Subject: A low servo for our model cars and robot kits

Hello,

We sell radio-controlled models and small robot kits under our own brand and have them made under contract. We need a standard-size analog servo, 30,000 a year. It must be low: no more than 40 mm from its underside to the top of the output shaft. Customers strip the teeth of our present servo at full load, so the new one must survive repeated stalls.

At 6 V it should give 0.69 N m at stall (7 kg on a 10 mm horn) and turn 60 degrees in 0.16 s unloaded. Robot arms also need 0.2 N m held for minutes. The receiver supplies 4.8 to 6 V and can spare 2 A. Pulses of 1 to 2 ms at 50 Hz must swing the horn through 90 degrees. Wider pulses may ask for 80 degrees each side of centre, and beyond that it needs a firm stop. Play at the horn should stay within 1 degree.

The bay is 41.3 x 20.7 mm, with a lead channel 10 mm wide and 8 mm deep at one end. Rubber grommets sit on a 49 x 9.8 mm pattern. They need 4.7 mm holes in 2.5 mm tabs and slide in from the ends. The shaft lies on the centre line, 9.2 mm from the lead end of the body. Our horns take a 25-tooth spline, 5.9 mm across, engaged for at least 3 mm, and an M3 screw.

The lead should be at least 130 mm long, with a three-way socket of 2.54 mm pitch. People will tug it. The whole servo may weigh 50 g.

It is used in dry weather, with dust but no water. Our service desk must be able to change a stripped gear with a hand screwdriver and no soldering iron.

Regards,
Product manager

---

**What the horn asks of the inside**

1. **Load cases.** Stall is 0.69 N m. On a 10 mm horn that is a 69 N side pull near the top of the shaft. The output wheel has a pitch radius of 7.4 mm, so its teeth carry 0.69 / 0.0074 = 93 N, or 99 N along the line of pressure. These loads size the bearings, the last gears and the stops.

2. **Metal teeth.** With module 0.4 and a 3.4 mm face, 93 / (3.4 x 0.4) = 68 MPa. A tooth-form factor of about 3 makes that roughly 200 MPa at the root. Moulded acetal yields near 65 MPa, so the last gears have to be metal. The first mesh carries far less, but its gears are metal too.

**Fitting the motor and 181.7 : 1 into a low case**

3. **Motor upright.** I choose a brushed motor, 17 mm across and 12 mm long. Laid on its side it would need 17 mm of height where it now needs 12, which makes the servo 40.6 mm tall, over the limit. It would also need a crown gear. Upright, the stack is floor 1.0, board parts 1.7, board 0.8, gap 0.4 and motor 12. This puts the underside of the deck at 15.9 mm.

4. **Four meshes.** The teeth are 9:42, 11:43, 12:42 and 13:37, in all 181.7 : 1. Three meshes would save a gear, but the case is only 18.2 mm wide inside. Wheels of about 17.4 mm pitch diameter give at best 43/13 x (58/9)² = 137 : 1.

5. **Motor against load.** The motor stalls with 6.4 mN m at 1.8 A. Lead and bridge cut the current to 1.7 A, which leaves about 6.0 mN m. Assuming 65 % train efficiency, 6.0 x 181.7 x 0.65 = 0.71 N m. Its free speed of 13,000 rpm gives 429 degrees a second at the output before friction, against 375 needed.

6. **Two gear pins, not a row of shafts.** In line, the four centre distances add up to 33.85 mm. The motor's centre can lie at most 22.1 mm from the output axis before its can meets the end wall. So the train folds back: gears 1 and 3 share the middle pin and gear 2 runs on the far pin. The far pin stands almost over the motor shaft, so gear 2 is a bell. It covers a moulded turret that holds the pin and leaves room for the motor pinion.

7. **Gear materials.** The load falls toward the motor. The motor pinion and wheel 1 are free-cutting brass. Wheels 2 and 3 and all three compound-gear pinions are case-hardened 16MnCr5. In brass, the flanks of wheel 2 would be about a tenth over first yield at full stall. Gear 1 then carries 6.0 x 42/9 x 0.9 = 25 mN m, which puts 25/1.65 = 15 N on those teeth, or 16 N along the line of pressure. Over a 1.8 mm face that is 9 N/mm, and steel on steel it presses the flanks to √(9 x 115,000 / (π x 0.45)), about 860 MPa. A hardened case bears about 1500. Wheel 3 is worse off: gear 2 carries 25 x 43/11 x 0.9 = 88 mN m, so 29 N/mm presses its flanks to about 1490 MPa. The output mesh reaches about 1370. The pinions run greased on hardened 2 mm needle rollers.

**An output that is held, measured and stopped**

8. **Ball bearings, one inside the wheel.** Both are 6 x 10 x 2.5 mm. The upper one sits in the top cover. The lower one sits on a deck boss inside a recess in the output wheel. Directly on the deck its 10 mm ring would hit wheel 1, which comes within 3.5 mm of the output axis. The centres are 6.8 mm apart. The worst lower load is 69 x 5.25/6.8 + 99 x 6.15/6.8 = 143 N, and the upper bearing takes at most 132 N. The static rating is about 200 N.

9. **One-piece output gear.** Wheel, stop dog, journal and spline are one metal injection moulding in 420 stainless steel. The dog reaches the tip circle, so a hob running out of the teeth would cut into it. At 30,000 a year the mould is justified.

10. **Position sensing.** A 5 kilohm potentiometer hangs under the deck on the output axis, so it reads the shaft directly. Its 270 degrees exceed the 190 between the stops. An acetal insert with crush ribs grips its flats, which keeps play out of the feedback.

11. **Stops.** The dog meets two lugs in the top cover, 95 degrees each side of centre and 15 beyond the widest command. Contact lies about 6.2 mm from the axis, so each lug bears 0.69 / 0.0062, or about 110 N. Buttresses back the lugs.

**A case that opens at the gears**

12. **Three mouldings.** Two shells would be fewer pieces, but changing a gear would then disturb the electronics. Here the middle case carries motor, potentiometer and board, and the top cover lifts off the gears. The body is 40.8 x 20.2 mm, which leaves 0.25 mm all round in the bay. The outer walls are mostly 1 mm, in PA6-GF30.

13. **Locating the two halves of the gear centres.** The deck holds the lower ends of the shafts and the top cover the upper ends. Two moulded dowels, in a hole and a slot, line them up. An interrupted lip overlaps the upper seam against dust; the lower seam has only short tongues. The seams have no seals, since no water is expected.

14. **Board and lead.** The 0.8 mm board compares the command pulse with one timed by the potentiometer, and drives the motor through a MOSFET bridge. It cuts the bridge off for a moment whenever the motor draws 1.85 A, which is above the 1.7 A of a stall and below the 2 A that the receiver can spare. Motor tabs and potentiometer legs are soldered straight into it, so the only wires are the three of the lead. No wire crosses a moving joint. A tapered TPE strain relief is squeezed into a notch between middle case and bottom cover.

**How each family is made**

- Case parts: injection moulded with half a degree of draft. Gear seats need a position of 0.05 mm, so the mould steel is corrected after the first shots.
- Output gear: moulded and sintered, M3 thread tapped, then hardened, with its bearing seats ground.
- Wheels and pinions: turned and hobbed. Wheels 2 and 3 and the three compound-gear pinions are then case-hardened.
- Pin bushes: turned brass, knurled and reamed.
- Drive insert and strain relief: injection moulded.
- Control board: etched FR4, with its parts placed and reflowed on one side.
- Bought: motor, potentiometer, bearings, needle rollers, screws, lead and plug.

**Order of assembly**

1. Press the pinions into their wheels, the motor pinion onto its shaft and the drive insert into the output gear. Press one bush into the deck and two into the top cover.
2. Screw the potentiometer under the deck. Insert the motor from below, turn it until the deck's pip drops into its face, and screw it from above.
3. Fit the strain relief and board, with the lead already soldered on. Solder the tabs and legs from below.
4. Fit both pins, gear 1, gear 2 and the lower bearing.
5. Centre the potentiometer with a 1.5 ms pulse and fit the output gear.
6. Add gear 3 and the upper bearing, grease the train and close the top cover.
7. Fit the bottom cover and drive four 2 x 23.5 mm screws from below.

For service, the same four screws free the top cover and the gears lift out. The spare middle case for a stripped motor pinion would be a service part of its own, to be ordered with the first batch and ready by the first delivery.

**Check against the brief**

| Target | Verdict |
|---|---|
| 40 mm height | Met: 35.6 mm |
| Bay and lead channel | Met for the body, 40.8 x 20.2 in 41.3 x 20.7, and the strain relief, 7.4 wide and 6.4 long in 10 x 8; the lead's tight bend in the 1.6 mm beyond it to be tested, and the relief shortened if it fails |
| Grommets, shaft position | Met: 4.7 mm open holes on 49 x 9.8 in 2.5 mm tabs; shaft 9.2 mm from the end |
| Spline and horn screw | Met: 25 teeth, 3.5 mm of full form above the boss where 3 is asked, M3 |
| 50 g | Met by calculation: 45 g |
| 0.69 N m at stall | 0.71 by calculation; thin margin, to be tested with the current limit in place, as its resistance can take some of it and a warm winding more; both losses to be worked out first |
| 0.16 s for 60 degrees | 0.14 before friction; to be tested |
| 0.2 N m held | About 0.5 A and 0.8 W in the winding; temperature to be tested |
| 4.8 to 6 V, 2 A | 1.7 A at 6 V stall; short peaks when the motor reverses at speed would reach up to 2 x 1.7 = 3.4 A, so the board limits the current to 1.85 A, which slows such reversals a little; to be tested |
| 90 degrees for 1 to 2 ms | To be tested with the board |
| 80 degrees each side, firm stop | Travel met: stops at 95; impact to be tested |
| 1 degree of play | Not shown: the drawn tooth gaps give 0.5, and 0.9 in all is only an estimate; the worst stack of seats, bores and bearings is to be worked out, then tested |
| Repeated stalls | Not shown. Flanks of wheel 2 hold by calculation: about 860 MPa at full stall, where its hardened case bears about 1500. Those of wheel 3, at about 1490, have no margin and need a wider face; what the output wheel's sintered steel bears must be found. The winding takes 1.7² x 6/1.8 = 9.6 W, which the current limit doesn't reduce: its safe stall time must be worked out, or the board given a stall cut-out. Wheel 2's thin bell must be checked for distortion, and pinion 2 for free running on its pin: steel grips it harder than brass would and takes about 0.013 of the 0.02 mm of play in its bore; to be tested |
| Lead and plug | Met: about 160 mm against 130, three-way socket; tugging to be tested |
| Dry, dusty use | No seals at the seams, only the lip and tongues, and 0.2 mm open round the shaft above an unshielded bearing, which needs a shield or seal; dust to be tested |
| Gear change without soldering | Met for the output gear and three compound gears; missed for the motor pinion, which comes out only with the soldered motor. For that one the service desk gets a spare middle case, built up to step 3 of the assembly and with both gear pins in; the four case screws free the old one, but a sound board goes with it, and the buyer has yet to be asked if that will do |
| 30,000 a year | Processes suit it; not costed |

**Trade-offs still open**

- There is no slip clutch, so a crash load goes back through the teeth. The buyer must say how large it can be; then the teeth are worked out for it, or a sprung horn is added.
- Gear seats at 0.05 mm are tighter than moulding usually holds. First articles must prove them, together with the dowel fit and the pinion bores after hardening.

design.py (build123d, millimetres) builds the pieces and their assembly, and ends with product, the parts list, where each made piece names the folder of its shop programs. Its other words: bodies: what moves as one, the first standing still; joins: how the copies of a body hold; joints: a tree, each at 0 in the pose drawn; stops: copies that meet at the end of a range; couples: gears, screws, belts and cables; cables: drawn only; order: each copy with the way it comes from, and how far; show: about six seconds of the product at work; yearly: how many are made in a year; spec: the ratings, loads, sizes and flows of such a product; drives: what moves each axis; tools: tool points with their payload; tolerances: datums, sizes and fits that matter, by piece. Part 1 of 2:

FILE: design.py
"""Standard-size analog servo, lower profile, metal gears: 0.69 N m and 0.16 s per 60 degrees at 6 V."""

import math
from collections import namedtuple

from build123d import *


VOLTS, STALL_TORQUE, SPEED = 6, 0.69, 375  # V, N m, degrees a second
STALL_AMPS = 1.7

# ---- Case. x runs away from the lead; a name that starts with Z_ is a height over the floor.
CASE_L, CASE_W, HEIGHT = 40.8, 20.2, 35.6
CORNER_R = 1.5
DRAFT = 0.5  # degrees
WALL, ROOF_T, DECK_T = 1.0, 1.2, 1.5
Z_LOWER_SEAM, Z_UPPER_SEAM, Z_LEDGE, Z_ROOF, Z_BOSS = 3.5, 20.4, 26.1, 30.1, 31.7
LEAN = math.tan(math.radians(DRAFT))
TOP_L = CASE_L - 2 * LEAN * (Z_UPPER_SEAM - Z_LOWER_SEAM)
TOP_W = CASE_W - 2 * LEAN * (Z_UPPER_SEAM - Z_LOWER_SEAM)
ROOF_BEVEL, FLOOR_BEVEL, SEAM_BEVEL, BLEND_R = 0.5, 0.6, 0.3, 0.4
LIP_T, LIP_H, LIP_PLAY = 0.8, 0.8, 0.1  # lips that close the seams
PEG_X, PEG_Y, PEG_D, PEG_H, PEG_POST_R = -5, 7.8, 2, 2, 1.8  # two dowels set the top cover on the middle case
PEG_PLAY, PEG_SLOT_L, PEG_CORE_D = 0.01, 2.3, 1.6  # a push fit that the case screws draw home
LEAD_IN, INNER_R = 0.3, 0.3  # at bores and in the inside corners

# Mounting tabs of the standard servo bay: four open holes for rubber grommets
TAB_SPAN, TAB_T, TAB_R = 54, 2.5, 0.8
MOUNT_X, MOUNT_Y, MOUNT_D, MOUNT_SLOT = 49, 9.8, 4.7, 2.9
RIB_SPAN, RIB_W, RIB_H = 48.4, 2.2, 1.1

# Roof
BOSS_R, BOSS_LEAN, BOSS_FLANK, BOSS_CREST_X, BOSS_CREST_R = 8.2, 42, 18, -16.3, 5
RAMP_X, RAMP_W, RAMP_LEAN = 10, 6.6, 22
FACET_X, FACET_SWEEP, FACET_SLOPE, FACET_R = 16.1, 31, 42, 5
DIMPLE_D, DIMPLE_DEPTH, PIP_D, PIP_H = 2.2, 0.3, 0.8, 0.2

# Case screws, driven from below through the corner posts
SCREW_X, SCREW_Y = 36.6, 16
SCREW_D, SCREW_L, SCREW_HEAD = 2, 23.5, (3.8, 1.3)  # two diameters of full thread in the top cover
SCREW_CLEAR, SCREW_PILOT, POST_R = 2.2, 1.7, 2.0
NOTCH_H, NOTCH_R = 1.4, 2.1
TONGUE_L, SIDE_TONGUE_PITCH, END_TONGUE_PITCH = 1.6, 13, 9.7

# ---- Gear train, 20 degree involute, 181.7 : 1
Gear = namedtuple("Gear", "module teeth shift tip_d")
MOTOR_PINION, WHEEL_1 = Gear(0.3, 9, 0.4, 3.5), Gear(0.3, 42, -0.4, 12.95)
PINION_1, WHEEL_2 = Gear(0.3, 11, 0.4, 4.14), Gear(0.3, 43, -0.4, 13.26)
PINION_2, WHEEL_3 = Gear(0.3, 12, 0.35, 4.4), Gear(0.3, 42, -0.35, 12.98)
PINION_3, OUTPUT_WHEEL = Gear(0.4, 13, 0.3, 6.2), Gear(0.4, 37, -0.3, 15.35)
PRESSURE_ANGLE, BACKLASH = 20, 0.02


def centres(pinion, wheel):
    return pinion.module * (pinion.teeth + wheel.teeth) / 2


OUTPUT_X = -11.2
MIDDLE_X = OUTPUT_X + centres(PINION_3, OUTPUT_WHEEL)
FAR_X = MIDDLE_X + centres(PINION_1, WHEEL_2)
MOTOR_X = MIDDLE_X + centres(MOTOR_PINION, WHEEL_1)

# Motor: iron core, brushed
MOTOR_D, MOTOR_L, MOTOR_BOSS_D, MOTOR_BOSS_H = 17, 12, 5, 1
MOTOR_TAIL_D, MOTOR_TAIL_H = 4, 0.7  # rear bearing
MOTOR_SHAFT_D, MOTOR_SHAFT_L = 1.5, 3.1  # its knurl is not drawn
MOTOR_TAB, MOTOR_TAB_PITCH = (1.2, 0.3, 1.9), 11
MOTOR_SCREW_D, MOTOR_SCREW_L, MOTOR_SCREW_HEAD, MOTOR_SCREW_PITCH = 1.6, 3, (3.2, 1.3), 11
KEY_R, KEY_D, KEY_H, KEY_PLAY = 6, 1.6, 0.8, 0.1  # one hole in its face takes a pip; the + tab is then toward -y
SPOT_FACE_D, SPOT_FACE_DEPTH = 3.6, 0.2  # under the motor screws
CRADLE_PLAY, CRADLE_T, CRADLE_ARC = 0.2, 0.9, 80
Z_DECK = 15.9  # underside
Z_DECK_TOP = Z_DECK + DECK_T

# Gear pins, their flanged bushes and the compound gears
PIN_D, MIDDLE_PIN_L, FAR_PIN_L = 2, 12.8, 7.8  # snug in bushes and turret
END_PLAY, GEAR_GAP = 0.25, 0.4  # of every shaft, and between wheels that overlap
BUSH_D, BUSH_L, BUSH_PRESS, BUSH_BOSS_D = 3.5, 1.2, 0.04, 5.3  # the knurl outside is not drawn
BUSH_FLANGE_D, BUSH_FLANGE_T = 4.4, 0.3
GEAR_BORE, PRESS = 2.02, 0.02  # reamed running bore, and interference
EDGE, BORE_CHAMFER = 0.1, 0.2
WHEEL_1_T, WHEEL_2_T, WHEEL_3_T, OUTPUT_T = 1.0, 1.8, 1.8, 3.4
MOTOR_PINION_BORE, WHEEL_1_BORE, WHEEL_2_BORE, WHEEL_3_BORE = 1.45, 2.7, 2.98, 4
MOTOR_PINION_L, PINION_1_L, PINION_2_L, PINION_3_L = 1.7, 2.6, 2.4, 3.8  # toothed lengths
BELL_D, BELL_BORE, BELL_H, BELL_WEB = 9.2, 7.4, 5.6, 1.4  # raised hub of gear 2
TURRET_D, TURRET_BORE, TURRET_PIN_BOSS_D, TURRET_GAP, THRUST_H = 6.6, 4.4, 3, 0.3, 0.2
Z_GEAR_1 = Z_DECK_TOP + BUSH_FLANGE_T + THRUST_H
Z_GEAR_2 = Z_GEAR_1 + WHEEL_1_T + GEAR_GAP
Z_GEAR_3 = Z_GEAR_1 + WHEEL_1_T + PINION_1_L
Z_MOTOR_PINION = Z_DECK + MOTOR_SHAFT_L - MOTOR_PINION_L
Z_TURRET = Z_GEAR_2 + BELL_H - BELL_WEB - THRUST_H
Z_FAR_PIN = Z_DECK + MIDDLE_PIN_L - FAR_PIN_L
Z_TURRET_ROOM = Z_FAR_PIN - 0.8
Z_BUSH_SEAT = Z_GEAR_3 + PINION_3_L + WHEEL_3_T + THRUST_H + END_PLAY + BUSH_FLANGE_T  # in the top cover

# Output gear and its two ball bearings
BEARING = (6, 10, 2.5)
Z_LOWER_BEARING, Z_OUTPUT, Z_UPPER_BEARING, Z_SPLINE = 21.3, 21.5, 28.1, 31.5
JOURNAL_D, RELIEF_H = BEARING[0] - 0.01, 0.2  # both bearings are a push fit
HUB_D, DECK_BOSS_D, SEAT_WALL, SHAFT_HOLE_D = 6.5, 6.8, 1.1, 6.4
DECK_RIB_T, Z_DECK_RIB = 1.2, 20.9
RING_RELIEF_D = 8.6  # each shoulder meets one ring only
LOWER_SEAT_H = Z_LOWER_BEARING + BEARING[2] - Z_OUTPUT
SPLINE_TEETH, SPLINE_D, SPLINE_ROOT_D, SPLINE_LAND = 25, 5.9, 5.3, 0.2  # standard 25T servo spline
SPLINE_BEVEL = 0.4
HORN_SCREW_D, HORN_CBORE_D, HORN_CBORE_DEPTH = 3, 3.1, 0.8  # M3 for the horn screw
HORN_DRILL_D, HORN_THREAD_DEPTH, HORN_DRILL_DEPTH = 2.5, 6, 7.2

# End stops: a dog on the output wheel meets two lugs in the top cover
STOP_ANGLE, STOP_OFFSET, Z_STOP = 95, 1.7, 27.6  # the faces meet so far beyond the output's axis
LUG_T, LUG_L = 1.6, 3.5  # each lug bears 110 N at stall
LUG_X = OUTPUT_X + STOP_OFFSET
Z_LUG = Z_OUTPUT + OUTPUT_T + 0.5

# Potentiometer under the deck
POT_D, POT_H, POT_PILOT_D, POT_PILOT_H = 11, 4.5, 4, 1.4
POT_SHAFT_D, POT_SHAFT_L, POT_FLATS, POT_FLATS_L = 3, 10.2, 1.6, 2.6
POT_EAR_R, POT_EAR_ANGLE, POT_EAR_D, POT_EAR_T = 7.4, 110, 3.4, 0.8
POT_LEG, POT_LEG_PITCH, POT_LEG_Y = (0.6, 0.4, 9.4), 2.5, -3.6  # its legs reach through the board
POT_SCREW_D, POT_SCREW_L, POT_SCREW_HEAD, POT_SCREW_PILOT = 1.7, 5, (3.2, 1.41), 1.4
POT_BOSS_H = Z_DECK_RIB - Z_DECK
POT_EAR_X = POT_EAR_R * math.cos(math.radians(POT_EAR_ANGLE))
POT_EAR_Y = POT_EAR_R * math.sin(math.radians(POT_EAR_ANGLE))

# Drive insert: tight in the output gear, its four crush ribs tight on the potentiometer's flats
POCKET, POCKET_R, INSERT_H, INSERT_PRESS = (4.7, 3.4), 1, 2.4, 0.06
INSERT_SLOT, GRIP_RIB_R, GRIP_RIB_PITCH, INSERT_GRIP = (3.1, 1.8), 0.4, 1.7, 0.08
GATE_NOTCH_W, GATE_NOTCH_H = 1, 0.5  # keeps the gate's stub below the end face

# Control board, parts facing down, clamped at three places between middle case and bottom cover
BOARD_L, BOARD_W, BOARD_T, BOARD_NOTCH, BOARD_NOTCH_R = 36, 15.8, 0.8, (2, 2.3), 1
DRIVER_NOTCH_L = 6  # one corner notch lets a driver through to the potentiometer's screw
BOARD_TAIL_HOLE, BOARD_TAB_HOLE = 4.6, 1.4
LEAD_PAD_X, LEAD_PAD_PITCH, LEAD_HOLE, POT_HOLE = -5.2, 2, 0.8, 1
CLAMP_X, CLAMP_Y, CLAMP_T, CLAMP_LAND, CLAMP_CRUSH = -8, 6.9, 0.9, 0.3, 0.04
CLAMP_END_X = MOTOR_X + MOTOR_D / 2 + CRADLE_PLAY  # under the motor's cradle
BOARD_PLAY = 0.2  # over the bottom cover's corner ledges
Z_BOARD = Z_LOWER_SEAM  # upper face, 0.4 from the motor's plastic end cap

# Lead, strain relief and plug
WIRE_D, Z_LEAD = 1.3, 5.2
RELIEF_L, RELIEF_ROOT, RELIEF_TIP = 6.4, (6.2, 3.4), (4.9, 2.4)  # outside the case: length, width and height at each end
COLLAR, COLLAR_T, FLANGE_T = (7.4, 4.6), 2.1, 0.9
NECK, NECK_L = (5.6, 3.8), WALL + 0.1  # free size: the bottom cover squeezes it in its notch
LEAD_GRIP = 0.3  # the bore is so much under the lead's size
PLUG, PLUG_PITCH = (14, 7.9, 2.6), 2.54  # three-way servo socket for 0.64 square pins
LANDING_X = -51  # where the lead comes down to the floor
LOOP_X, LOOP_R, PLUG_X, PLUG_Y = -75, 14, -64, 6.1

UP = (Align.CENTER, Align.CENTER, Align.MIN)
DOWN = (Align.CENTER, Align.CENTER, Align.MAX)


def polar(radius, angle):
    return radius * math.cos(angle), radius * math.sin(angle)


def toothed(gear):
    """The outline of an involute gear, one tooth centred on +x."""
    alpha = math.radians(PRESSURE_ANGLE)
    pitch_r = gear.module * gear.teeth / 2
    base_r, tip_r = pitch_r * math.cos(alpha), gear.tip_d / 2
    root_r = pitch_r + gear.module * (gear.shift - 1.25)
    thickness = gear.module * (math.pi / 2 + 2 * gear.shift * math.tan(alpha)) - BACKLASH

    def half_angle(radius):
        roll = math.acos(min(base_r / radius, 1))
        return thickness / (2 * pitch_r) + math.tan(alpha) - alpha - math.tan(roll) + roll

    foot_r = max(base_r, root_r)
    radii = [foot_r + (tip_r - foot_r) * (k / 4) ** 1.5 for k in range(5)]
    step = 2 * math.pi / gear.teeth
    with BuildLine() as tooth:
        for side in (-1, 1):
            Spline([polar(r, side * half_angle(r)) for r in radii])
            if root_r < foot_r:
                Line([polar(r, side * half_angle(foot_r)) for r in (root_r, foot_r)])
        ThreePointArc([polar(tip_r, side * half_angle(tip_r)) for side in (-1, 0, 1)])
        ThreePointArc([polar(root_r, a) for a in (half_angle(foot_r), step / 2, step - half_angle(foot_r))])
    with BuildSketch() as outline:
        make_face([edge.rotate(Axis.Z, 360 * k / gear.teeth) for k in range(gear.teeth) for edge in tooth.edges()])
    return outline.sketch


def spline_points(tip_d=SPLINE_D):
    """The corners of the spline's straight-flanked teeth, carried out to tip_d."""
    step = 2 * math.pi / SPLINE_TEETH
    foot = step / 2 - SPLINE_LAND / 2 / SPLINE_ROOT_D
    tip = foot + (SPLINE_LAND / SPLINE_D - foot) * (tip_d - SPLINE_ROOT_D) / (SPLINE_D - SPLINE_ROOT_D)
    corners = ((SPLINE_ROOT_D, -foot), (tip_d, -tip), (tip_d, tip), (SPLINE_ROOT_D, foot))
    return [polar(d / 2, k * step + angle) for k in range(SPLINE_TEETH) for d, angle in corners]


def drafted(plan, height, angle=DRAFT):
    """Prisms over a level sketch, their sides leaning in by angle as they rise (out, if it is negative)."""
    prisms = []
    for face in plan.faces():
        with BuildPart(mode=Mode.PRIVATE) as prism:
            extrude(face, height, dir=(0, 0, 1))
            draft(prism.faces().filter_by(Plane.XY, reverse=True), Plane.XY.offset(face.center().Z), angle)
        prisms.append(prism.part)
    return prisms


def half_section(points):
    """A turned outline of (diameter, z) points, ready to revolve about z."""
    with BuildSketch(Plane.XZ) as section:
        with BuildLine():
            Polyline([(d / 2, z) for d, z in points], close=True)
        make_face()
    return section.sketch


def peg_posts(radius=PEG_POST_R):
    """The two posts that stand in from the side walls for the dowels"""
    with BuildSketch() as posts:
        with Locations((PEG_X, 0)), GridLocations(0, 2 * PEG_Y + CASE_W, 1, 2):
            SlotCenterToCenter(CASE_W, 2 * radius, rotation=90)
    return posts.sketch


def room_plan(length, width, plane=Plane.XY, post_r=POST_R, pegs=False):
    """The inside of a case section in plan, with the four screw posts left standing."""
    with BuildSketch(plane) as plan:
        Rectangle(length, width)
        with GridLocations(SCREW_X + 2 * POST_R, SCREW_Y + 2 * POST_R, 2, 2):
            RectangleRounded(2 * (POST_R + post_r), 2 * (POST_R + post_r), post_r, mode=Mode.SUBTRACT)
        if pegs:
            add(peg_posts(), mode=Mode.SUBTRACT)
        offset(amount=-WALL / 2)  # in and out again rounds the corners beside the posts
        offset(amount=WALL / 2)
    return plan.sketch


def room(plan, height, end, angle=DRAFT):
    """The hollow that a core leaves, rounded at one end: its floor (0) or its ceiling (-1)."""
    with BuildPart() as hollow:
        add(drafted(plan, height, angle) if angle else extrude(plan, height, dir=(0, 0, 1), mode=Mode.PRIVATE))
        fillet(hollow.faces().sort_by(Axis.Z)[end].edges(), INNER_R)
    return hollow.part


def outer_rim(part, length, width):
    """The topmost edges that lie on a rectangle: those of the lips that meet the other cover first."""
    on_rim = lambda p: abs(p.X) > length / 2 - 0.01 or abs(p.Y) > width / 2 - 0.01
    return [edge for edge in part.edges().group_by(Axis.Z)[-1] if on_rim(edge.center())]


def cover_form(wall=0.0, roof=0.0):
    """The top cover's body: its skin, or with wall and roof the room inside. z = 0 at the seam."""
    top, ledge = Z_ROOF - Z_UPPER_SEAM - roof, Z_LEDGE - Z_UPPER_SEAM - roof
    slope = math.radians(FACET_SLOPE)
    foot = -roof * math.tan(slope / 2)
    crest = foot - (top - ledge) / math.tan(slope)
    fall = math.atan2(Z_ROOF - Z_LEDGE - 0.2, TOP_L / 2 - RAMP_X)
    with BuildPart() as form:
        if wall:
            add(room(room_plan(TOP_L - 2 * wall, TOP_W - 2 * wall, pegs=True), top, -1))
        else:
            with BuildSketch():
                RectangleRounded(TOP_L, TOP_W, CORNER_R)
            extrude(amount=top, taper=DRAFT)
            chamfer(form.edges().group_by(Axis.Z)[-1], ROOF_BEVEL)
        # Two swept facets fall from a rounded crest to the corner ledges
        for side in (1, -1):
            out = Vector(*polar(1, side * math.radians(FACET_SWEEP)))
            with BuildSketch(Plane((FACET_X, side * TOP_W / 2, 0), x_dir=out, z_dir=out.cross(Vector(0, 0, 1)))):
                with BuildLine():
                    brow = FilletPolyline((crest - 3, top), (crest, top), (foot, ledge), radius=FACET_R - roof)
                    Polyline(brow @ 1, (8, ledge), (8, top + 1), (crest - 3, top + 1), brow @ 0)
                make_face()
            extrude(amount=CASE_W, both=True, mode=Mode.SUBTRACT)
        # The central ramp between them
        along = Vector(math.cos(fall), 0, -math.sin(fall))
        with BuildSketch(Plane((RAMP_X, 0, Z_ROOF - Z_UPPER_SEAM), x_dir=(0, 1, 0), z_dir=along)):
            spread = 4 * math.tan(math.radians(RAMP_LEAN))
            half = RAMP_W / 2 + 0.7 * roof
            Polygon((-half, -roof), (half, -roof), (half + spread, 4 - roof), (-half - spread, 4 - roof), align=None)
        extrude(amount=CASE_W / 1.5, both=True, mode=Mode.SUBTRACT)
    return form.part


def output_boss():
    """The low boss round the shaft: sloping flanks that close in toward the lead, and a ramp to the roof's edge."""
    roof, top = Z_ROOF - Z_UPPER_SEAM, Z_BOSS - Z_UPPER_SEAM
    toe = -TOP_L / 2 + roof * LEAN + ROOF_BEVEL + 0.1
    with BuildPart() as boss:
        with BuildSketch(Plane((OUTPUT_X, 0, roof))):
            with BuildLine():
                rim = CenterArc((0, 0), BOSS_R, -90 - BOSS_FLANK, 180 + 2 * BOSS_FLANK)
                Polyline(rim @ 1, rim @ 1 + (rim % 1) * 10, rim @ 0 - (rim % 0) * 10, rim @ 0)
            make_face()
        extrude(amount=top - roof, taper=BOSS_LEAN)
        with BuildSketch(Plane.XZ):
            with BuildLine():
                ramp = FilletPolyline((toe, roof), (BOSS_CREST_X, top), (OUTPUT_X, top), radius=BOSS_CREST_R)
                Polyline(ramp @ 1, (OUTPUT_X, top + 1), (-CASE_L, top + 1), (-CASE_L, roof), ramp @ 0)
            make_face()
        extrude(amount=CASE_W, both=True, mode=Mode.SUBTRACT)
        crown = ShapeList(face for face in boss.faces() if face.normal_at().Z > 0.8)
        flanks = [face for face in boss.faces() if 0 < face.normal_at().Z < 0.8]
        fillet([edge for edge in crown.edges() if any(edge in face.edges() for face in flanks)], BLEND_R)
    return boss.part


def make_top_cover():
    level = lambda z: Plane.XY.offset(z - Z_UPPER_SEAM)
    height = lambda z: z - Z_UPPER_SEAM
    _, seat_d, seat_h = BEARING
    ceiling = Z_ROOF - ROOF_T
    with BuildPart() as cover:
        add(cover_form())
        add(output_boss())
        # Mounting tabs, each with two open holes and a rib
        with BuildSketch():
            RectangleRounded(TAB_SPAN, TOP_W, TAB_R)
        extrude(amount=TAB_T, taper=DRAFT)
        with BuildSketch():
            with GridLocations(MOUNT_X, MOUNT_Y, 2, 2):
                Circle(MOUNT_D / 2)
            with GridLocations(TAB_SPAN, MOUNT_Y, 2, 2):
                Rectangle(MOUNT_D, MOUNT_SLOT)
        extrude(amount=TAB_T, mode=Mode.SUBTRACT)
        with BuildSketch(Plane.XY.offset(TAB_T)):
            SlotOverall(RIB_SPAN, RIB_W)
        rib = extrude(amount=RIB_H, taper=5, mode=Mode.PRIVATE)
        add(rib.fillet(BLEND_R, rib.edges().group_by(Axis.Z)[-1]))
        add(cover_form(WALL, ROOF_T), mode=Mode.SUBTRACT)
        # Ring dimple in the roof
        with Locations((MIDDLE_X, 0, height(Z_ROOF - DIMPLE_DEPTH))):
            Cylinder(DIMPLE_D / 2, DIMPLE_DEPTH, align=UP, mode=Mode.SUBTRACT)
            Cylinder(PIP_D / 2, PIP_H, align=UP)
        # Two stop lugs, tied to roof and side walls, each with a buttress behind it
        with BuildSketch(level(Z_LUG), mode=Mode.PRIVATE) as lugs:
            with Locations((LUG_X + LUG_T / 2, 0)):
                Rectangle(LUG_T, TOP_W - WALL)
            with Locations((LUG_X + LUG_L / 2, 0)):
                Rectangle(LUG_L, seat_d + 2 * LUG_T)
                Rectangle(LUG_L, seat_d, mode=Mode.SUBTRACT)
        add(drafted(lugs.sketch, ceiling - Z_LUG, -DRAFT))
        # Seat of the upper bearing
        with Locations((OUTPUT_X, 0, height(Z_UPPER_BEARING))):
            Cylinder(seat_d / 2 + SEAT_WALL, ceiling - Z_UPPER_BEARING, align=UP)
        with Locations((OUTPUT_X, 0, height(Z_UPPER_BEARING))):
            Cylinder(seat_d / 2, seat_h, align=UP, mode=Mode.SUBTRACT)
            Cone(seat_d / 2 + LEAD_IN, seat_d / 2, LEAD_IN, align=UP, mode=Mode.SUBTRACT)
            Cylinder(RING_RELIEF_D / 2, seat_h + RELIEF_H, align=UP, mode=Mode.SUBTRACT)
            Cylinder(SHAFT_HOLE_D / 2, Z_BOSS - Z_UPPER_BEARING, align=UP, mode=Mode.SUBTRACT)
        # Bosses for the two pin bushes
        with Locations([(x, 0, height(Z_BUSH_SEAT)) for x in (MIDDLE_X, FAR_X)]):
            Cylinder(BUSH_BOSS_D / 2, ceiling - Z_BUSH_SEAT, align=UP)
            Cylinder(BUSH_D / 2, BUSH_L + 0.05, align=UP, mode=Mode.SUBTRACT)
            Cone(BUSH_D / 2 + 0.15, BUSH_D / 2, LEAD_IN, align=UP, mode=Mode.SUBTRACT)
        # A hole and a slot for the dowels, cored on up to the roof
        with BuildSketch():
            with Locations((PEG_X, -PEG_Y)):
                Circle(PEG_D / 2)
            with Locations((PEG_X, PEG_Y)):
                SlotOverall(PEG_SLOT_L, PEG_D, rotation=90)
        extrude(amount=PEG_H + 0.2, mode=Mode.SUBTRACT)
        with Locations((PEG_X, 0)), GridLocations(0, 2 * PEG_Y, 1, 2):
            Cone(PEG_CORE_D / 2, PEG_CORE_D / 2 - LEAN * height(ceiling), height(ceiling), align=UP, mode=Mode.SUBTRACT)
        # Pilot holes of the case screws, cored up to the roof or the ledge
        for x, end in ((-SCREW_X / 2, ceiling), (SCREW_X / 2, Z_LEDGE - 0.7)):
            with Locations([(x, side * SCREW_Y / 2) for side in (1, -1)]):
                Cone(SCREW_PILOT / 2, SCREW_PILOT / 2 - LEAN * height(end), height(end), align=UP, mode=Mode.SUBTRACT)
                Cone(SCREW_D / 2, SCREW_PILOT / 2 - LEAN * LEAD_IN, LEAD_IN, align=UP, mode=Mode.SUBTRACT)
    return cover.part


def relief_notch():
    """The notch in the middle case's end wall that takes the strain relief's neck"""
    with BuildSketch(Plane.YZ.offset(-CASE_L / 2)) as notch:
        Trapezoid(NECK[0] + 0.1, 2 * (Z_LEAD - Z_LOWER_SEAM), 90 - 2 * DRAFT, align=(Align.CENTER, Align.MIN))
    return notch.sketch


def make_middle_case():
    level = lambda z: Plane.XY.offset(z - Z_LOWER_SEAM)
    height = lambda z: z - Z_LOWER_SEAM
    seat_h = BEARING[2]
    lip_l, lip_w = TOP_L - 2 * (WALL + LIP_PLAY), TOP_W - 2 * (WALL + LIP_PLAY)
    ear = (OUTPUT_X + POT_EAR_X, POT_EAR_Y)
    with BuildPart() as case:
        with BuildSketch():
            RectangleRounded(CASE_L, CASE_W, CORNER_R)
        extrude(amount=height(Z_UPPER_SEAM), taper=DRAFT)
        chamfer(case.edges().group_by(Axis.Z)[0], SEAM_BEVEL)
        # Motor room below the deck and gear well above it
        add(room(room_plan(CASE_L - 2 * WALL, CASE_W - 2 * WALL), height(Z_DECK), -1), mode=Mode.SUBTRACT)
        well = room_plan(lip_l - 2 * LIP_T, lip_w - 2 * LIP_T, level(Z_DECK_TOP), pegs=True)
        add(room(well, Z_UPPER_SEAM - Z_DECK_TOP, 0, 0), mode=Mode.SUBTRACT)
        # Lips inside the top cover's rim, and the two dowels that locate it
        with BuildSketch(level(Z_UPPER_SEAM)):
            Rectangle(lip_l, SCREW_Y - 2 * POST_R - 0.6)
            Rectangle(SCREW_X - 2 * POST_R - 0.6, lip_w)
            Rectangle(lip_l - 2 * LIP_T, lip_w - 2 * LIP_T, mode=Mode.SUBTRACT)
            add(peg_posts(PEG_POST_R + WALL / 2), mode=Mode.SUBTRACT)
        extrude(amount=LIP_H)
        chamfer(outer_rim(case, lip_l, lip_w), LEAD_IN)
        with Locations((PEG_X, 0, height(Z_UPPER_SEAM))), GridLocations(0, 2 * PEG_Y, 1, 2):
            Cylinder((PEG_D - PEG_PLAY) / 2, PEG_H, align=UP)
        chamfer(case.edges().group_by(Axis.Z)[-1], LEAD_IN)
        with Locations((PEG_X, 0, height(Z_DECK))), GridLocations(0, 2 * PEG_Y, 1, 2):  # their posts are cored from below
            Cylinder(PEG_CORE_D / 2, Z_UPPER_SEAM - WALL - Z_DECK, align=UP, mode=Mode.SUBTRACT)
        # Cradle that guides the motor in, and two wall ribs: their ends seat the board
        with BuildSketch(level(Z_BOARD), mode=Mode.PRIVATE) as seats:
            radius = MOTOR_D / 2 + CRADLE_PLAY + 0.1 + CRADLE_T / 2
            for middle in (0, 180):
                with BuildLine(mode=Mode.PRIVATE):
                    arc = CenterArc((MOTOR_X, 0), radius, middle - CRADLE_ARC / 2, CRADLE_ARC)
                SlotArc(arc, CRADLE_T)
            reach = (CASE_W - WALL) / 2 - CLAMP_Y
            with Locations((CLAMP_X, 0)), GridLocations(0, 2 * CLAMP_Y + reach, 1, 2):
                Rectangle(CLAMP_T, reach)
        add(drafted(seats.sketch, Z_DECK - Z_BOARD, -DRAFT))
        # Pip that lets the motor in one way only
        with Locations((MOTOR_X + KEY_R, 0, height(Z_DECK))):
            Cylinder((KEY_D - KEY_PLAY) / 2, KEY_H, align=DOWN)
        chamfer(case.edges().filter_by_position(Axis.Z, height(Z_DECK - KEY_H) - 0.01, height(Z_DECK - KEY_H) + 0.01), LEAD_IN)
        # Hollow boss that carries the lower bearing and pilots the potentiometer; three ribs tie it to the walls
        with BuildSketch(level(Z_DECK_TOP), mode=Mode.PRIVATE) as ribs:
            for angle in (POT_EAR_ANGLE, 180, -POT_EAR_ANGLE):
                with Locations((OUTPUT_X, 0)):
                    Rectangle(CASE_W, DECK_RIB_T, angle, align=(Align.MIN, Align.CENTER))
            Rectangle(lip_l - LIP_T, lip_w - LIP_T, mode=Mode.INTERSECT)
        add(drafted(ribs.sketch, Z_DECK_RIB - Z_DECK_TOP))
        with BuildSketch(level(Z_DECK_TOP), mode=Mode.PRIVATE) as boss:
            with Locations((OUTPUT_X, 0)):
                Circle(DECK_BOSS_D / 2)
            with Locations((MIDDLE_X, 0)):
                Circle(WHEEL_1.tip_d / 2 + TURRET_GAP, mode=Mode.SUBTRACT)
        add(drafted(boss.sketch, Z_LOWER_BEARING - Z_DECK_TOP))
        with Locations((OUTPUT_X, 0, height(Z_LOWER_BEARING))):
            Cylinder(JOURNAL_D / 2, seat_h - 0.1, align=UP)
        chamfer(case.edges().group_by(Axis.Z)[-1], LEAD_IN)
        with Locations((OUTPUT_X, 0, height(Z_DECK))):
            Cylinder(POT_SHAFT_D / 2 + 0.1, POT_SHAFT_L, align=UP, mode=Mode.SUBTRACT)
            Cylinder(POT_PILOT_D / 2 + 0.025, POT_PILOT_H + 0.2, align=UP, mode=Mode.SUBTRACT)
            Cone(POT_PILOT_D / 2 + LEAD_IN, POT_PILOT_D / 2, LEAD_IN, align=UP, mode=Mode.SUBTRACT)
        # Boss for the potentiometer's screw
        with Locations((*ear, height(Z_DECK))):
            Cylinder(POT_SCREW_D, POT_BOSS_H, align=UP)
            Cylinder(POT_SCREW_PILOT / 2, POT_BOSS_H, align=UP, mode=Mode.SUBTRACT)
        # Turret over the motor pinion: open toward gear 1, with the far pin in its top
        with BuildSketch(level(Z_DECK_TOP), mode=Mode.PRIVATE) as turret:
            with Locations((FAR_X, 0)):
                Circle(TURRET_D / 2)
            with Locations((MIDDLE_X, 0)):
                Circle(WHEEL_1.tip_d / 2 + TURRET_GAP, mode=Mode.SUBTRACT)
        add(drafted(turret.sketch, Z_TURRET - Z_DECK_TOP))
        with Locations((FAR_X, 0, height(Z_TURRET_ROOM))):
            Cone(TURRET_PIN_BOSS_D / 2, TURRET_PIN_BOSS_D / 2 - LEAN * (Z_TURRET - Z_TURRET_ROOM), Z_TURRET - Z_TURRET_ROOM, align=UP)
        with Locations((FAR_X, 0, height(Z_FAR_PIN))):
            Cylinder(PIN_D / 2, Z_TURRET - Z_FAR_PIN, align=UP, mode=Mode.SUBTRACT)
        with Locations((FAR_X, 0, height(Z_TURRET))):
            Cone(PIN_D / 2, PIN_D / 2 + 0.15, LEAD_IN, align=DOWN, mode=Mode.SUBTRACT)
        with Locations((MOTOR_X, 0, height(Z_DECK))):
            Cylinder(TURRET_BORE / 2, Z_TURRET_ROOM - Z_DECK, align=UP, mode=Mode.SUBTRACT)
            Cylinder(MOTOR_BOSS_D / 2 + 0.015, MOTOR_BOSS_H + 0.1, align=UP, mode=Mode.SUBTRACT)
            Cone(MOTOR_BOSS_D / 2 + LEAD_IN, MOTOR_BOSS_D / 2, LEAD_IN, align=UP, mode=Mode.SUBTRACT)
            with GridLocations(0, MOTOR_SCREW_PITCH, 1, 2):
                Cylinder(MOTOR_SCREW_D / 2 + 0.1, DECK_T, align=UP, mode=Mode.SUBTRACT)
        with Locations((MOTOR_X, 0, height(Z_DECK_TOP))), GridLocations(0, MOTOR_SCREW_PITCH, 1, 2):
            Cylinder(SPOT_FACE_D / 2, SPOT_FACE_DEPTH, align=DOWN, mode=Mode.SUBTRACT)
        # Seat of the middle pin's bush
        with Locations((MIDDLE_X, 0, height(Z_DECK_TOP))):
            Cylinder(BUSH_D / 2, DECK_T, align=DOWN, mode=Mode.SUBTRACT)
            Cone(BUSH_D / 2, BUSH_D / 2 + 0.15, LEAD_IN, align=DOWN, mode=Mode.SUBTRACT)
        # Screw holes, drafted from both ends, and the notch for the strain relief
        waist = height(Z_UPPER_SEAM) / 2
        with Locations((0, 0, waist)), GridLocations(SCREW_X, SCREW_Y, 2, 2):
            Cone(SCREW_CLEAR / 2, SCREW_CLEAR / 2 + LEAN * waist, waist, align=UP, mode=Mode.SUBTRACT)
            Cone(SCREW_CLEAR / 2 + LEAN * waist, SCREW_CLEAR / 2, waist, align=DOWN, mode=Mode.SUBTRACT)
        extrude(relief_notch(), 2 * WALL, mode=Mode.SUBTRACT)
    return case.part


def make_bottom_cover():
    room_l, room_w = CASE_L - 2 * WALL, CASE_W - 2 * WALL
    tongue = LIP_T + LIP_PLAY
    with BuildPart() as cover:
        with BuildSketch(-Plane.XY.offset(Z_LOWER_SEAM)):
            RectangleRounded(CASE_L, CASE_W, CORNER_R)
        extrude(amount=Z_LOWER_SEAM - NOTCH_H, taper=DRAFT)
        # The floor, with open corner notches for the screw heads
        with BuildSketch(Plane.XY.offset(NOTCH_H)) as floor:
            add(cover.faces().sort_by(Axis.Z)[0].moved(Location((0, 0, -NOTCH_H))))
            with GridLocations(SCREW_X + 2 * POST_R, SCREW_Y + 2 * POST_R, 2, 2):
                RectangleRounded(2 * (POST_R + NOTCH_R), 2 * (POST_R + NOTCH_R), NOTCH_R, mode=Mode.SUBTRACT)
            offset(amount=-CORNER_R)
            offset(amount=CORNER_R)
        extrude(amount=NOTCH_H, dir=(0, 0, -1))
        chamfer(cover.edges().group_by(Axis.Z)[0], FLOOR_BEVEL)
        # Room for the board's parts, clear of the corner notches
        add(room(room_plan(room_l, room_w, Plane.XY.offset(WALL), NOTCH_R + LIP_T), Z_LOWER_SEAM - WALL, 0, 0), mode=Mode.SUBTRACT)
        extrude(room_plan(room_l, room_w, Plane.XY.offset(Z_BOARD - BOARD_T - BOARD_PLAY)), Z_LOWER_SEAM, mode=Mode.SUBTRACT)
        # Tongues that locate it in the middle case
        for play, z0, z1 in ((0, WALL, Z_LOWER_SEAM), (LIP_PLAY, Z_LOWER_SEAM, Z_LOWER_SEAM + LIP_H)):
            with BuildSketch(Plane.XY.offset(z0)):
                with GridLocations(SIDE_TONGUE_PITCH, 0, 3, 1):
                    Rectangle(TONGUE_L, room_w - 2 * play)
                with GridLocations(0, END_TONGUE_PITCH, 1, 2):
                    Rectangle(room_l - 2 * play, TONGUE_L)
                Rectangle(room_l - 2 * tongue, room_w - 2 * tongue, mode=Mode.SUBTRACT)
            extrude(amount=z1 - z0)
        chamfer(outer_rim(cover, room_l - 2 * LIP_PLAY, room_w - 2 * LIP_PLAY), LEAD_IN)
        # Three ribs with crush edges press the board onto its seats
        top = Z_BOARD - BOARD_T + CLAMP_CRUSH
        eaves = top - (CLAMP_T - CLAMP_LAND) / 2
        for x, y, way, length in ((CLAMP_X, CLAMP_Y, (0, 1, 0), room_w / 2 - CLAMP_Y), (CLAMP_X, -CLAMP_Y, (0, -1, 0), room_w / 2 - CLAMP_Y),
                                  (CLAMP_END_X, 0, (1, 0, 0), room_l / 2 - CLAMP_END_X)):
            with BuildSketch(Plane((x, y, 0), x_dir=Vector(0, 0, 1).cross(Vector(way)), z_dir=way)):
                half = [(CLAMP_T / 2, WALL / 2), (CLAMP_T / 2, eaves), (CLAMP_LAND / 2, top)]
                Polygon(*half, *[(-u, z) for u, z in half[::-1]], align=None)
            extrude(amount=length + WALL / 4)
        with GridLocations(SCREW_X, SCREW_Y, 2, 2):
            Cylinder(SCREW_CLEAR / 2, Z_LOWER_SEAM, align=UP, mode=Mode.SUBTRACT)
    return cover.part


def lead_way(length=12):
    """The flat bore through the strain relief, tightest on the lead at the tip."""
    with BuildPart() as way:
        with BuildSketch(Plane.YZ.offset(length - RELIEF_L).rotated((0, 0, 180))):
            SlotOverall(3 * WIRE_D - LEAD_GRIP + 2 * LEAN * length, WIRE_D - LEAD_GRIP + 2 * LEAN * length)
        extrude(amount=length, taper=DRAFT)
    return way.part


def make_strain_relief():
    """z = 0 on the lead's axis, x = 0 on the outside of the end wall."""
    across = lambda x: Plane.YZ.offset(x)
    with BuildPart() as relief:
        for x, size in ((-COLLAR_T, RELIEF_ROOT), (-RELIEF_L, RELIEF_TIP)):
            with BuildSketch(across(x)):
                RectangleRounded(*size, 0.6)
        loft()
        with BuildSketch(across(0)):
            RectangleRounded(*COLLAR, 1)
        extrude(amount=-COLLAR_T)
        fillet(relief.faces().filter_by(Plane.YZ).sort_by(Axis.X)[1].outer_wire().edges(), 0.4)
        with BuildSketch(across(0)):  # neck in the case's notch
            RectangleRounded(*NECK, 0.4)
        extrude(amount=NECK_L)
        with BuildSketch(across(NECK_L)):  # inner flange
            RectangleRounded(*COLLAR, 1)
        extrude(amount=FLANGE_T)
        add(lead_way(), mode=Mode.SUBTRACT)
    return relief.part


def stop_dog():
    """The dog on the output wheel's face, in plan: at each end of the travel one flank lies flat on a lug"""
    with BuildSketch() as dog:
        Circle(OUTPUT_WHEEL.tip_d / 2)
        for side in (1, -1):
            with Locations(polar(STOP_OFFSET, side * math.radians(STOP_ANGLE))):
                Rectangle(CASE_W, CASE_W, side * STOP_ANGLE, align=(Align.MIN, Align.CENTER), mode=Mode.SUBTRACT)
        with Locations((-POCKET[0] / 2 - BORE_CHAMFER, 0)):
            Rectangle(CASE_W, CASE_W, align=(Align.MIN, Align.CENTER), mode=Mode.SUBTRACT)
    return dog.sketch


def insert_pocket():
    """The pocket for the drive insert, with its lead-in"""
    with BuildPart() as pocket:
        with BuildSketch(Plane.XY.offset(LOWER_SEAT_H + RELIEF_H)) as mouth:
            RectangleRounded(POCKET[0] + 2 * LEAD_IN, POCKET[1] + 2 * LEAD_IN, POCKET_R + LEAD_IN)
        extrude(amount=LEAD_IN, taper=45)
        with BuildSketch(mouth.workplanes[0]):
            RectangleRounded(*POCKET, POCKET_R)
        extrude(amount=INSERT_H)
    return pocket.part


def make_output_gear():
    """Wheel, stop dog, journal and spline in one, z = 0 on its underside. The spline is moulded, not cut"""
    top, shoulder, spline = (z - Z_OUTPUT for z in (HEIGHT, Z_UPPER_BEARING - END_PLAY, Z_SPLINE))
    seat_d = BEARING[1]
    with BuildPart() as gear:
        # Spline with a bevelled end
        with BuildSketch(Plane.XY.offset(spline)):
            Polygon(*spline_points(SPLINE_D + 0.1), align=None)
        extrude(amount=top - spline)
        revolve(half_section([(0, spline), (SPLINE_D, spline), (SPLINE_D, top - SPLINE_BEVEL), (SPLINE_D - 2 * SPLINE_BEVEL, top), (0, top)]),
                Axis.Z, mode=Mode.INTERSECT)
        # Journal, hub, wheel and stop dog
        revolve(half_section([(0, 0), (HUB_D, 0), (HUB_D, shoulder), (JOURNAL_D, shoulder), (JOURNAL_D, spline), (0, spline)]), Axis.Z)
        extrude(toothed(OUTPUT_WHEEL), OUTPUT_T)
        add(drafted(Plane.XY.offset(OUTPUT_T) * stop_dog(), Z_STOP - Z_OUTPUT - OUTPUT_T))
        # Hole for the horn screw
        point = HORN_DRILL_D / 2 / math.tan(math.radians(59))
        revolve(half_section([(0, top), (HORN_CBORE_D + 2 * EDGE, top), (HORN_CBORE_D, top - EDGE), (HORN_CBORE_D, top - HORN_CBORE_DEPTH),
                              (HORN_SCREW_D, top - HORN_CBORE_DEPTH), (HORN_SCREW_D, top - HORN_THREAD_DEPTH),
                              (HORN_DRILL_D, top - HORN_THREAD_DEPTH), (HORN_DRILL_D, top - HORN_DRILL_DEPTH),
                              (0, top - HORN_DRILL_DEPTH - point)]), Axis.Z, mode=Mode.SUBTRACT)
        # Seat of the lower bearing and pocket of the drive insert
        Cylinder(seat_d / 2, LOWER_SEAT_H, align=UP, mode=Mode.SUBTRACT)
        Cone(seat_d / 2 + LEAD_IN, seat_d / 2, LEAD_IN, align=UP, mode=Mode.SUBTRACT)
        Cylinder(RING_RELIEF_D / 2, LOWER_SEAT_H + RELIEF_H, align=UP, mode=Mode.SUBTRACT)
        add(insert_pocket(), mode=Mode.SUBTRACT)
    return gear.part


def make_drive_insert():
    """Couples the potentiometer to the output without play; it goes in either way up"""
    with BuildPart() as insert:
        with BuildSketch():
            RectangleRounded(POCKET[0] + INSERT_PRESS, POCKET[1] + INSERT_PRESS, POCKET_R + INSERT_PRESS / 2)
            RectangleRounded(*INSERT_SLOT, BORE_CHAMFER, mode=Mode.SUBTRACT)
            with GridLocations(GRIP_RIB_PITCH, POT_FLATS - INSERT_GRIP + 2 * GRIP_RIB_R, 2, 2):
                Circle(GRIP_RIB_R)
        extrude(amount=INSERT_H)
        with Locations((0, 0, INSERT_H)):
            Box(POCKET[0], GATE_NOTCH_W, GATE_NOTCH_H, align=(Align.MIN, Align.CENTER, Align.MAX), mode=Mode.SUBTRACT)
    return insert.part


def wheel(gear, thickness, bore):
    """A flat wheel, its bore chamfered to take the pinion's spigot"""
    with BuildPart() as disc:
        extrude(toothed(gear), thickness)
        Cylinder(bore / 2, thickness, align=UP, mode=Mode.SUBTRACT)
        with Locations((0, 0, thickness)):
            Cone(bore / 2, bore / 2 + BORE_CHAMFER, BORE_CHAMFER, align=DOWN, mode=Mode.SUBTRACT)
    return disc.part


def pinion(gear, length, spigot_d, spigot_l):
    """A pinion above z = 0; below it the spigot that is pressed into its wheel"""
    with BuildPart() as blank:
        extrude(toothed(gear), length)
        Cylinder((spigot_d + PRESS) / 2, spigot_l, align=DOWN)
        chamfer(blank.edges().group_by(Axis.Z)[0], EDGE)
        Hole(GEAR_BORE / 2)
    return blank.part


def make_wheel_1():
    return wheel(WHEEL_1, WHEEL_1_T, WHEEL_1_BORE)


def make_wheel_2():
    """A bell that covers the turret, toothed round its mouth"""
    with BuildPart() as bell:
        extrude(toothed(WHEEL_2), WHEEL_2_T)
        Cylinder(BELL_D / 2, BELL_H, align=UP)
        chamfer(bell.edges().group_by(Axis.Z)[-1], LEAD_IN)
        Cylinder(BELL_BORE / 2, BELL_H - BELL_WEB, align=UP, mode=Mode.SUBTRACT)
        Hole(WHEEL_2_BORE / 2)
        with Locations((0, 0, BELL_H)):
            Cone(WHEEL_2_BORE / 2, WHEEL_2_BORE / 2 + BORE_CHAMFER, BORE_CHAMFER, align=DOWN, mode=Mode.SUBTRACT)
    return bell.part


def make_wheel_3():
    return wheel(WHEEL_3, WHEEL_3_T, WHEEL_3_BORE)


def make_pinion_1():
    return pinion(PINION_1, PINION_1_L, WHEEL_1_BORE, WHEEL_1_T + THRUST_H)


def make_pinion_2():
    return pinion(PINION_2, PINION_2_L, WHEEL_2_BORE, BELL_WEB + THRUST_H)


def make_pinion_3():
    return pinion(PINION_3, PINION_3_L, WHEEL_3_BORE, WHEEL_3_T + THRUST_H)


def make_motor_pinion():
    with BuildPart() as blank:
        extrude(toothed(MOTOR_PINION), MOTOR_PINION_L)
        Hole(MOTOR_PINION_BORE / 2)
    return blank.part


def make_pin_bush():
    """z = 0 under the flange, which sets its depth and is the gears' thrust face"""
    with BuildPart() as bush:
        Cylinder((BUSH_D + BUSH_PRESS) / 2, BUSH_L, align=DOWN)
        chamfer(bush.edges().group_by(Axis.Z)[0], EDGE)
        Cylinder(BUSH_FLANGE_D / 2, BUSH_FLANGE_T, align=UP)
        Hole(PIN_D / 2)
    return bush.part


def make_control_board():
    """z = 0 on the face toward the motor; the parts stand on the other."""
    with BuildPart() as board:
        with BuildSketch():
            Rectangle(BOARD_L, BOARD_W)
            with GridLocations(BOARD_L, BOARD_W, 2, 2):
                RectangleRounded(2 * BOARD_NOTCH[0], 2 * BOARD_NOTCH[1], BOARD_NOTCH_R, mode=Mode.SUBTRACT)
            with Locations((-BOARD_L / 2, -BOARD_W / 2)):
                RectangleRounded(2 * DRIVER_NOTCH_L, 2 * BOARD_NOTCH[1], BOARD_NOTCH_R, mode=Mode.SUBTRACT)
            with Locations((MOTOR_X, 0)):
                Circle(BOARD_TAIL_HOLE / 2, mode=Mode.SUBTRACT)
                with GridLocations(0, MOTOR_TAB_PITCH, 1, 2):
                    Circle(BOARD_TAB_HOLE / 2, mode=Mode.SUBTRACT)
            with Locations([(LEAD_PAD_X, k * LEAD_PAD_PITCH) for k in (-1, 0, 1)]):
                Circle(LEAD_HOLE / 2, mode=Mode.SUBTRACT)
            with Locations([(OUTPUT_X + k * POT_LEG_PITCH, -POT_LEG_Y) for k in (-1, 0, 1)]):
                Circle(POT_HOLE / 2, mode=Mode.SUBTRACT)
        extrude(amount=BOARD_T)
    return board.part


# ---- Bought parts
def make_motor_can():
    """z = 0 on the front face."""
    with BuildPart() as can:
        Cylinder(MOTOR_D / 2, MOTOR_L, align=DOWN)
        fillet(can.edges().group_by(Axis.Z)[-1], 0.6)
        Cylinder(MOTOR_BOSS_D / 2, MOTOR_BOSS_H, align=UP)
        with Locations((0, 0, -MOTOR_L)):
            Cylinder(MOTOR_TAIL_D / 2, MOTOR_TAIL_H, align=DOWN)
            with GridLocations(0, MOTOR_TAB_PITCH, 1, 2):
                Box(*MOTOR_TAB, align=DOWN)
        # Armature room inside the magnets, and the shaft's two sleeve bearings
        with Locations((0, 0, -2.6)):
            Cylinder(6.4, 7.4, align=DOWN, mode=Mode.SUBTRACT)
        with Locations((0, 0, -MOTOR_L)):
            Cylinder(MOTOR_SHAFT_D / 2 + 0.02, MOTOR_L + MOTOR_BOSS_H, align=UP, mode=Mode.SUBTRACT)
        with GridLocations(0, MOTOR_SCREW_PITCH, 1, 2):
            Cylinder(MOTOR_SCREW_D / 2, 2.2, align=DOWN, mode=Mode.SUBTRACT)
        with Locations((KEY_R, 0)):
            Cylinder(KEY_D / 2, 2 * KEY_H, align=DOWN, mode=Mode.SUBTRACT)
    return can.part


def make_motor_rotor():
    with BuildPart() as rotor:
        with Locations((0, 0, MOTOR_SHAFT_L)):
            Cylinder(MOTOR_SHAFT_D / 2, MOTOR_SHAFT_L + MOTOR_L, align=DOWN)
        chamfer(rotor.edges().group_by(Axis.Z)[-1], 0.15)
        with Locations((0, 0, -2.8)):
            Cylinder(6.15, 7, align=DOWN)
    return rotor.part


def make_potentiometer_body():
    """z = 0 on the face that meets the deck."""
    with BuildPart() as body:
        Cylinder(POT_D / 2, POT_H, align=DOWN)
        with BuildSketch():
            with Locations((POT_EAR_X / 2, POT_EAR_Y / 2)):
                SlotCenterToCenter(POT_EAR_R, POT_EAR_D, rotation=POT_EAR_ANGLE)
            with Locations((POT_EAR_X, POT_EAR_Y)):
                Circle(POT_SCREW_D / 2 + 0.1, mode=Mode.SUBTRACT)
        extrude(amount=-POT_EAR_T)
        Cylinder(POT_PILOT_D / 2, POT_PILOT_H, align=UP)
        with Locations((0, POT_LEG_Y, -POT_H)):
            with GridLocations(POT_LEG_PITCH, 0, 3, 1):
                Box(*POT_LEG, align=DOWN)
        with Locations((0, 0, -3)):
            Cylinder(POT_SHAFT_D / 2 + 0.03, 3 + POT_PILOT_H, align=UP, mode=Mode.SUBTRACT)
            Cylinder(4.5, 1.6, align=UP, mode=Mode.SUBTRACT)
    return body.part

def make_potentiometer_shaft():
    with BuildPart() as shaft:
        with Locations((0, 0, -2.95)):
            Cylinder(POT_SHAFT_D / 2, POT_SHAFT_L + 2.95, align=UP)
            Cylinder(4.3, 1.5, align=UP)  # wiper carrier
        with Locations([(0, side * (POT_FLATS + POT_SHAFT_D) / 2, POT_SHAFT_L) for side in (1, -1)]):
            Box(POT_SHAFT_D, POT_SHAFT_D, POT_FLATS_L, align=DOWN, mode=Mode.SUBTRACT)
        chamfer(shaft.edges().group_by(Axis.Z)[-1], LEAD_IN)
    return shaft.part


def bearing_ring(inner):
    bore, outside, width = BEARING
    parting = bore + 0.3 * (outside - bore)
    with BuildPart() as ring:
        with BuildSketch():
            Circle((parting if inner else outside) / 2)
            Circle((bore if inner else parting + 0.06) / 2, mode=Mode.SUBTRACT)
        extrude(amount=width)
        chamfer(ring.edges().filter_by(GeomType.CIRCLE).group_by(SortBy.RADIUS)[0 if inner else -1], 0.15)
    return ring.part


def make_upper_bearing_inner():
    return bearing_ring(True)


def make_upper_bearing_outer():
    return bearing_ring(False)


def make_lower_bearing_inner():
    return bearing_ring(True)


def make_lower_bearing_outer():
    return bearing_ring(False)


def dowel(d, length):
    with BuildPart() as pin:
        Cylinder(d / 2, length, align=UP)
        chamfer(pin.edges().filter_by(GeomType.CIRCLE), d / 10)
    return pin.part


def make_middle_pin():
    return dowel(PIN_D, MIDDLE_PIN_L)


def make_far_pin():
    return dowel(PIN_D, FAR_PIN_L)


def pan_screw(d, length, head, pointed=False):
    head_d, head_h = head
    tip_d, tip_l = (0.2 * d, 0.8 * d) if pointed else (0.75 * d, 0.12 * d)
    with BuildPart() as screw:
        revolve(half_section([(0, -length), (tip_d, -length), (d, tip_l - length), (d, 0), (head_d, 0), (head_d, head_h), (0, head_h)]), Axis.Z)
        fillet(screw.edges().group_by(Axis.Z)[-1], 0.5 * head_h)
        with BuildSketch(Plane.XY.offset(head_h)):  # cross recess
            Rectangle(0.55 * head_d, 0.12 * head_d)
            Rectangle(0.12 * head_d, 0.55 * head_d)
        extrude(amount=-0.55 * head_h, mode=Mode.SUBTRACT)
    return screw.part


def make_case_screw():
    return pan_screw(SCREW_D, SCREW_L, SCREW_HEAD)


def make_motor_screw():
    return pan_screw(MOTOR_SCREW_D, MOTOR_SCREW_L, MOTOR_SCREW_HEAD)


def make_potentiometer_screw():
    return pan_screw(POT_SCREW_D, POT_SCREW_L, POT_SCREW_HEAD, pointed=True)


def make_plug():
    """The lead enters at x = 0, the receiver's pins at the far end"""
    length, width, thickness = PLUG
    with BuildPart() as plug:
        Box(length, width, thickness, align=(Align.MIN, Align.CENTER, Align.MIN))
        chamfer(plug.edges().filter_by(Axis.X).group_by(Axis.Z)[-1], 0.6)  # bevels that key it
        for x, size, depth in ((0, 1.7, 2), (length, 0.9, -6)):
            with BuildSketch(Plane.YZ.offset(x)):
                with Locations([(k * PLUG_PITCH, thickness / 2) for k in (-1, 0, 1)]):
                    Rectangle(size, size)
            extrude(amount=depth, mode=Mode.SUBTRACT)
        with Locations([(0.6 * length, k * PLUG_PITCH, thickness) for k in (-1, 0, 1)]):
            Box(3, 1.2, 0.4, align=DOWN, mode=Mode.SUBTRACT)  # latch windows
    return plug.part


def meshed(gear, toward, tooth):
    """The turn that sets a tooth, or else a gap, toward the mating gear."""
    return toward + (0 if tooth else 180 / gear.teeth)


if __name__ == "__main__":
    bush, case_screw, motor_screw = make_pin_bush(), make_case_screw(), make_motor_screw()
    over = (180, 0, 0)
    assembly = Compound(children=[
        Location((0, 0, Z_LOWER_SEAM)) * make_middle_case(),  # Middle case-1
        Location((0, 0, Z_UPPER_SEAM)) * make_top_cover(),  # Top cover-1
        Location((0, 0, 0)) * make_bottom_cover(),  # Bottom cover-1
        *[Location((sx * SCREW_X / 2, sy * SCREW_Y / 2, NOTCH_H), over) * case_screw for sx in (-1, 1) for sy in (-1, 1)],  # Case screw
        Location((OUTPUT_X, 0, Z_OUTPUT)) * make_output_gear(),  # Output gear-1
        Location((OUTPUT_X, 0, Z_OUTPUT + LOWER_SEAT_H + RELIEF_H)) * make_drive_insert(),  # Drive insert-1
        Location((OUTPUT_X, 0, Z_UPPER_BEARING)) * make_upper_bearing_inner(),  # Upper bearing inner-1
        Location((OUTPUT_X, 0, Z_UPPER_BEARING)) * make_upper_bearing_outer(),  # Upper bearing outer-1
        Location((OUTPUT_X, 0, Z_LOWER_BEARING)) * make_lower_bearing_inner(),  # Lower bearing inner-1
        Location((OUTPUT_X, 0, Z_LOWER_BEARING)) * make_lower_bearing_outer(),  # Lower bearing outer-1
        Location((MIDDLE_X, 0, Z_GEAR_3 + PINION_3_L), (180, 0, meshed(PINION_3, 180, False))) * make_pinion_3(),  # Pinion 3-1
        Location((MIDDLE_X, 0, Z_GEAR_3 + PINION_3_L + WHEEL_3_T), over) * make_wheel_3(),  # Wheel 3-1
        Location((FAR_X, 0, Z_GEAR_2 + BELL_H), meshed(PINION_2, 180, False)) * make_pinion_2(),  # Pinion 2-1
        Location((FAR_X, 0, Z_GEAR_2), meshed(WHEEL_2, 180, False)) * make_wheel_2(),  # Wheel 2-1
        Location((MIDDLE_X, 0, Z_GEAR_1 + WHEEL_1_T)) * make_pinion_1(),  # Pinion 1-1
        Location((MIDDLE_X, 0, Z_GEAR_1)) * make_wheel_1(),  # Wheel 1-1
        Location((MOTOR_X, 0, Z_MOTOR_PINION), meshed(MOTOR_PINION, 180, False)) * make_motor_pinion(),  # Motor pinion-1
        Location((MIDDLE_X, 0, Z_DECK)) * make_middle_pin(),  # Middle pin-1
        Location((FAR_X, 0, Z_FAR_PIN)) * make_far_pin(),  # Far pin-1
        Location((MIDDLE_X, 0, Z_DECK_TOP)) * bush,  # Pin bush-1
        *[Location((x, 0, Z_BUSH_SEAT), over) * bush for x in (MIDDLE_X, FAR_X)],  # Pin bush
        Location((MOTOR_X, 0, Z_DECK)) * make_motor_can(),  # Motor can-1
        Location((MOTOR_X, 0, Z_DECK)) * make_motor_rotor(),  # Motor rotor-1
        *[Location((MOTOR_X, side * MOTOR_SCREW_PITCH / 2, Z_DECK_TOP - SPOT_FACE_DEPTH)) * motor_screw for side in (-1, 1)],  # Motor screw
        Location((OUTPUT_X, 0, Z_DECK)) * make_potentiometer_body(),  # Potentiometer body-1
        Location((OUTPUT_X, 0, Z_DECK)) * make_potentiometer_shaft(),  # Potentiometer shaft-1
        Location((OUTPUT_X + POT_EAR_X, POT_EAR_Y, Z_DECK - POT_EAR_T), over) * make_potentiometer_screw(),  # Potentiometer screw-1
        Location((0, 0, Z_BOARD), over) * make_control_board(),  # Control board-1
        Location((-CASE_L / 2, 0, Z_LEAD)) * make_strain_relief(),  # Strain relief-1
        Location((PLUG_X, PLUG_Y, 0)) * make_plug(),  # Plug-1
    ])


def lead_wire(k):
    """One wire of the flat lead, k = 1, 0, -1 from the far side: from its pad, through the strain relief, round a loop to the plug."""
    y, wall, floor = k * WIRE_D, -CASE_L / 2, WIRE_D / 2
    swing = math.acos((PLUG_Y / (2 * LOOP_R) + 1) / 2)
    loop = []
    for a in (swing - math.pi / 2, -math.pi / 2, math.pi, math.pi / 2, math.pi / 2 - swing):
        dx, dy = polar(LOOP_R - y, a)
        loop.append(([LOOP_X - 2 * LOOP_R * math.sin(swing) + dx, PLUG_Y / 2 + dy, floor], [math.sin(a), -math.cos(a), 0]))
    away, back = [-1, 0, 0], [1, 0, 0]
    way = [([LEAD_PAD_X, k * LEAD_PAD_PITCH, Z_BOARD], [0, 0, 1]),
           ([LEAD_PAD_X - 4.4, k * 1.8, Z_BOARD + 4.4], away),
           ([wall + 2, y, Z_LEAD], away),
           ([wall - RELIEF_L, y, Z_LEAD], away),
           ([LANDING_X, y, floor], away),
           ([LOOP_X, y, floor], away),
           *loop,
           ([LOOP_X, PLUG_Y - y, floor], back),
           ([PLUG_X + 2, PLUG_Y - k * PLUG_PITCH, PLUG[2] / 2], back)]
    return [["case", point, heading] for point, heading in way]


def hinge(name, body, x, **more):
    return {"name": name, "type": "hinge", "on": "case", "moves": body, "at": [x, 0, Z_OUTPUT], "axis": [0, 0, 1], **more}


def seat(x, y, z, d):
    """A moulded seat that sets a gear centre: a push fit, whose tight side the plastic takes up."""
    band = 0.04 if d < BEARING[1] else 0.05
    return {"at": [x, y, round(z, 2)], "d": d, "size": [-band, band], "position": 0.05}


def put(*copies, up=False, travel=20):
    return {"put": list(copies), "from": [0, 0, -1 if up else 1], "travel": travel}


MOTOR = "brushed DC motor 17 x 12, 6 V, 13000 rpm clockwise, stall 6.4 mN m at 1.8 A, knurled shaft 1.5, plastic end cap"
POT = "servo potentiometer 11 mm, 5k linear, 270 deg, flatted shaft 3, long legs"
BALL_BEARING = "ball bearing MR106, 6 x 10 x 2.5"

product = {
    "name": "Standard-size analog servo, lower profile, metal gears",
    "yearly": 30000,
    "pieces": {
        "Top cover": {"folder": "top_cover", "material": "PA6-GF30", "finish": "black plastic"},
        "Middle case": {"folder": "middle_case", "material": "PA6-GF30", "finish": "black plastic"},
        "Bottom cover": {"folder": "bottom_cover", "material": "PA6-GF30", "finish": "black plastic"},
        "Strain relief": {"folder": "strain_relief", "material": "TPE", "finish": "black rubber"},
        "Output gear": {"folder": "output_gear", "material": "stainless steel 420", "finish": "stainless steel"},
        "Drive insert": {"folder": "drive_insert", "material": "acetal (POM)", "finish": "white plastic"},
        "Wheel 1": {"folder": "wheel_1", "material": "brass C360", "finish": "brass"},
        "Wheel 2": {"folder": "wheel_2", "material": "case-hardening steel 16MnCr5", "finish": "steel"},
        "Wheel 3": {"folder": "wheel_3", "material": "case-hardening steel 16MnCr5", "finish": "steel"},
        "Pinion 1": {"folder": "pinion_1", "material": "case-hardening steel 16MnCr5", "finish": "steel"},
